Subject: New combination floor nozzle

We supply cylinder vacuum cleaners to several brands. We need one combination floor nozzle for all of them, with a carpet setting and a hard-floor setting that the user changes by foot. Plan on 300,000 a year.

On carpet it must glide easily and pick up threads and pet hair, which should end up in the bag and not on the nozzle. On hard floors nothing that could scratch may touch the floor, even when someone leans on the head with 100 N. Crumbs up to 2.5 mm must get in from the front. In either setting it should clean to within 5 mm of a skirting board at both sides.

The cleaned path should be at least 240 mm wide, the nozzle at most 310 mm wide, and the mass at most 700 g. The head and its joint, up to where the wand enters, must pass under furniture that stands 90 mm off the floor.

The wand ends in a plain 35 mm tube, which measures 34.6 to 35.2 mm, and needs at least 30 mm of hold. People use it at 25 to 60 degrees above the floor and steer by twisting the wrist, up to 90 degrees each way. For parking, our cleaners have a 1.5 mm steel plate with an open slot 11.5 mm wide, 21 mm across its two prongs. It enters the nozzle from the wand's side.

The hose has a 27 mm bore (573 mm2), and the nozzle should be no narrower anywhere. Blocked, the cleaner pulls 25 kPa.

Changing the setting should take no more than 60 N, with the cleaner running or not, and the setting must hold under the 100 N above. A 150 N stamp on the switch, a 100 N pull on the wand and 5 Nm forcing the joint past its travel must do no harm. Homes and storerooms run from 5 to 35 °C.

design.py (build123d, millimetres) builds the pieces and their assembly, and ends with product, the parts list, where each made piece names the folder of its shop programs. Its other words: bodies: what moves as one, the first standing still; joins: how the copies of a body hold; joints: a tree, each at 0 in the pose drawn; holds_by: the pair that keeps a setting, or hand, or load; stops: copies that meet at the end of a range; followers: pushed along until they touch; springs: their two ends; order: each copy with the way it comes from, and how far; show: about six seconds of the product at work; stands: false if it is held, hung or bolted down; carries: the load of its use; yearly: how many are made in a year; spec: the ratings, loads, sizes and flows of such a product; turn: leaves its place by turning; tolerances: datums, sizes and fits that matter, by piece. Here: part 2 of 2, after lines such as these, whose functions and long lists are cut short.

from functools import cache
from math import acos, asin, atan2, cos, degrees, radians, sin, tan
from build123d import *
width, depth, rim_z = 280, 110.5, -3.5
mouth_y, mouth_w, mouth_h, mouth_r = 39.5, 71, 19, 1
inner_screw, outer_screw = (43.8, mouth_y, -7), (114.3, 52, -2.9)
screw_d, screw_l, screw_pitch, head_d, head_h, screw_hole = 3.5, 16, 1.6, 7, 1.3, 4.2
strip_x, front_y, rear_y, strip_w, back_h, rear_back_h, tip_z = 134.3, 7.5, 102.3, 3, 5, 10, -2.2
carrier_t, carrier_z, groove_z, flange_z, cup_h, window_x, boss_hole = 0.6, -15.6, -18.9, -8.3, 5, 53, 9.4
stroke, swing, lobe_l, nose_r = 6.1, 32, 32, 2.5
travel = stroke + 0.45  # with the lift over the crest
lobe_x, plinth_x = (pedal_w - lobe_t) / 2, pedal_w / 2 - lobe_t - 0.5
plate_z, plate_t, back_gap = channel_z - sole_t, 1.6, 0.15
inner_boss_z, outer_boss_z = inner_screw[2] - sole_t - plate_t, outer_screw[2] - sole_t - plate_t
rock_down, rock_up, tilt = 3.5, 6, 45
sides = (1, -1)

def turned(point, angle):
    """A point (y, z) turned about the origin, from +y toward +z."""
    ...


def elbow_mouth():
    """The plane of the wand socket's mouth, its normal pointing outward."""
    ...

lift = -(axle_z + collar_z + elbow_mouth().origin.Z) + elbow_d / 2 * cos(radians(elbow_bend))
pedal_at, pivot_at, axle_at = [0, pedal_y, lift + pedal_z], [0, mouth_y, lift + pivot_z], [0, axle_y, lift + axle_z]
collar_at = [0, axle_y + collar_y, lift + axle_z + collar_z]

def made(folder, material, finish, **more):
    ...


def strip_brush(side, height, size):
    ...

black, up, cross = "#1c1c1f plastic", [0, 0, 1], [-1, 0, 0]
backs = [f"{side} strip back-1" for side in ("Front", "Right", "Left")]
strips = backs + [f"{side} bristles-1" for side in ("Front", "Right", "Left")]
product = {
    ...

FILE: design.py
    "pieces": {
        "Housing": made("housing", "PP", black),
        "Rear cover": made("rear_cover", "PP", black),
        "Sole plate": made("sole_plate", "stainless steel 304", "bright stainless steel"),
        "Channel body": made("channel_body", "PP", black),
        "Lifter back": made("lifter_back", "ABS", "#6b1810 plastic", set=True),
        "Lifter velour": made("lifter_velour", "fabric", "#5e130c fabric"),
        "Screw": {"bought": "thread-forming screw 3.5 x 16, low flat head, six-lobe T15", "material": "steel", "finish": "zinc steel", "grams": 1.3,
                  "threads": [{"male": True, "d": screw_d, "pitch": -screw_pitch, "from": [0, 0, 0], "to": [0, 0, -screw_l]}]},
        "Carrier": made("carrier", "galvanised steel DX51D", "zinc steel", set=True),
        **strip_brush("Front", back_h, "256 long"), **strip_brush("Right", rear_back_h, "180 long, bent right"), **strip_brush("Left", rear_back_h, "180 long, bent left"),
        "Spring": made("spring", "spring steel", "steel"),
        "Pedal": made("pedal", "acetal (POM)", "#3a3a3e plastic"),
        "Pedal pin": {"bought": "ISO2338 4x28"},
        "Pedal shaft": made("pedal_shaft", "mild steel S235", "zinc steel"),
        "Neck link": made("neck_link", "PP", black),
        "Knuckle": made("knuckle", "PP", black),
        "Roller": made("roller", "PP", black),
        "Axle": made("axle", "cold-heading steel C10C", "blackened steel"),
        "Elbow": made("elbow", "PP", black),
        "Retaining ring": made("retaining_ring", "acetal (POM)", "white plastic", flexible=True),
    },
    "bodies": {
        "head": ["Housing-1"],
        "carrier": ["Carrier-1", *strips],
        "pedals": ["Pedal-1", "Pedal-2", "Pedal pin-1", "Pedal pin-2", "Pedal shaft-1"],
        "link": ["Neck link-1", "Axle-1"],
        "knuckle": ["Knuckle-1", "Retaining ring-1"],
        "elbow": ["Elbow-1"],
        "roller": ["Roller-1"],
    },
    "joins": [
        ["Rear cover-1", "Housing-1", "snap"],
        *([f"Lifter back-{k}", "Sole plate-1", "stake"] for k in (1, 2)),
        *([f"Lifter velour-{k}", f"Lifter back-{k}", "glue"] for k in (1, 2)),
        *(["Carrier-1", back, "crimp"] for back in backs),  # tabs folded over the backs
        *([f"Pedal pin-{k}", f"Pedal-{k}", "press"] for k in (1, 2)),
        *(["Pedal shaft-1", f"Pedal-{k}", "snap"] for k in (1, 2)),  # the square carries the torque; ribs keep it in place endways
        ["Axle-1", "Neck link-1", "press"],  # knurled
        ["Retaining ring-1", "Knuckle-1", "snap"],
    ],
    "joints": [
        # The rear tread lowers the brush, the front one frees it; beyond the track's crest the lobes are past centre, and springs and floor load keep them there
        {"name": "switch", "type": "hinge", "on": "head", "moves": "pedals", "at": pedal_at, "axis": [1, 0, 0], "range": [0, swing], "holds_by": ["Pedal-1", "Carrier-1"]},
        {"name": "bristles", "type": "slide", "on": "head", "moves": "carrier", "at": [0, outer_screw[1], lift + carrier_z], "axis": up, "range": [0, travel]},
        {"name": "rock", "type": "hinge", "on": "head", "moves": "link", "at": pivot_at, "axis": cross, "range": [-rock_down, rock_up], "holds_by": "hand"},
        {"name": "tilt", "type": "hinge", "on": "link", "moves": "knuckle", "at": axle_at, "axis": cross, "range": [0, tilt], "holds_by": "hand"},
        {"name": "swivel", "type": "hinge", "on": "knuckle", "moves": "elbow", "at": collar_at, "axis": [0, 1, 0], "holds_by": "hand"},
        {"name": "roller", "type": "hinge", "on": "link", "moves": "roller", "at": axle_at, "axis": cross},
    ],
    "stops": [
        *({"joint": "switch", "at": at, "between": ["Pedal-1", "Housing-1"]} for at in (0, swing)),
        {"joint": "bristles", "at": 0, "between": ["Carrier-1", "Housing-1"]},
        {"joint": "bristles", "at": travel, "between": ["Carrier-1", "Channel body-1"]},
        *({"joint": "rock", "at": at, "between": ["Neck link-1", "Housing-1"]} for at in (-rock_down, rock_up)),
        *({"joint": "tilt", "at": at, "between": ["Knuckle-1", "Neck link-1"]} for at in (0, tilt)),
    ],
    "followers": [{"joint": "bristles", "between": ["Carrier-1", "Pedal-1"], "toward": -1}],
    "springs": [{"copy": f"Spring-{k}", "from": ["carrier", [s * outer_screw[0], outer_screw[1], lift + carrier_z - cup_h]],
                 "to": ["head", [s * outer_screw[0], outer_screw[1], lift + outer_boss_z]]} for k, s in enumerate(sides, 1)],
    "order": [
        {"put": ["Housing-1"]},
        {"put": ["Rear cover-1"], "from": [0, 0, -1], "travel": 35},
        {"group": "elbow", "steps": [{"put": ["Elbow-1"]}, {"put": ["Retaining ring-1"], "from": [0, -1, 0], "travel": 20}]},
        {"group": "swivel", "steps": [{"put": ["Knuckle-1"]}, {"put": ["@elbow"], "from": [0, 1, 0], "travel": 30}]},
        {"group": "neck", "steps": [
            {"put": ["Neck link-1"]},
            {"put": ["@swivel"], "from": [0, 1, 0], "travel": 50},
            {"put": ["Roller-1"], "from": up, "travel": 45},
            {"put": ["Axle-1"], "from": [1, 0, 0], "travel": 85}]},
        {"put": ["@neck"], "path": [[0, 53, 0], [0, 0, -70]]},
        {"put": ["Pedal-1", "Pedal-2"], "turn": {"at": pedal_at, "axis": [1, 0, 0], "angle": swing / 2}, "from": [0, 0, -1], "travel": 45},
        {"put": ["Pedal pin-1"], "from": [1, 0, 0], "travel": 35},
        {"put": ["Pedal pin-2"], "from": [-1, 0, 0], "travel": 35},
        {"put": ["Pedal shaft-1"], "path": [[0, *turned((0, 5.6), -swing)], [0, 0, 25]]},
        {"group": "brush", "steps": [{"put": strips}, {"put": ["Carrier-1"], "from": [0, 0, -1], "travel": 25}]},
        {"put": ["@brush"], "from": up, "travel": 25},
        {"put": ["Spring-1", "Spring-2"], "from": up, "travel": 25},
        {"put": ["Channel body-1"], "from": up, "travel": 25},
        {"put": ["Screw-5", "Screw-6"], "from": up, "travel": 25},
        {"group": "sole", "steps": [
            {"put": ["Sole plate-1"]},
            {"put": ["Lifter back-1", "Lifter back-2"], "from": up, "travel": 10},
            {"put": ["Lifter velour-1", "Lifter velour-2"], "from": up, "travel": 10}]},
        {"put": ["@sole"], "from": up, "travel": 15},
        {"put": ["Screw-1", "Screw-2"], "from": up, "travel": 25},
        {"put": ["Screw-3", "Screw-4"], "from": up, "travel": 25},
    ],
    "show": [
        {"move": {"switch": swing}, "seconds": 1},
        {"move": {"tilt": tilt, "rock": rock_up, "roller": 360}, "seconds": 1.3},
        {"move": {"swivel": 90}, "seconds": 0.8},
        {"move": {"swivel": -90}, "seconds": 1.1},
        {"move": {"swivel": 0, "tilt": 0, "rock": 0, "roller": 0}, "seconds": 1.2},
        {"move": {"switch": 0}, "seconds": 0.8},
    ],
    "tolerances": {"Pedal": {"features": [{"at": [s * lobe_x, 0, 0], "size": [-0.05, 0.05]} for s in sides]}},  # only the press fit keeps the pin
    "stands": False,  # held on the cleaner's wand
    "carries": [{"on": ["Sole plate-1"], "newtons": 100}],
    "spec": {
        "size": [width, None, None],
        "grams": 688,
        "work": [{"drive": "switch", "by": "foot", "out": "bristles", "travel": stroke, "newtons": 100}],
        "loads": [{"joint": "switch", "newtons": 150}, {"joint": "tilt", "newton_metres": 5}, {"on": "Elbow-1", "newtons": 100, "way": [0, 1, 0]}],
        "flows": [{"of": "air", "bar": 0.25, "bore": 27, "in": [0, mouth_y, lift + plate_z - 12], "out": list(elbow_mouth().offset(-20).origin + Vector(collar_at))}],
    },
}
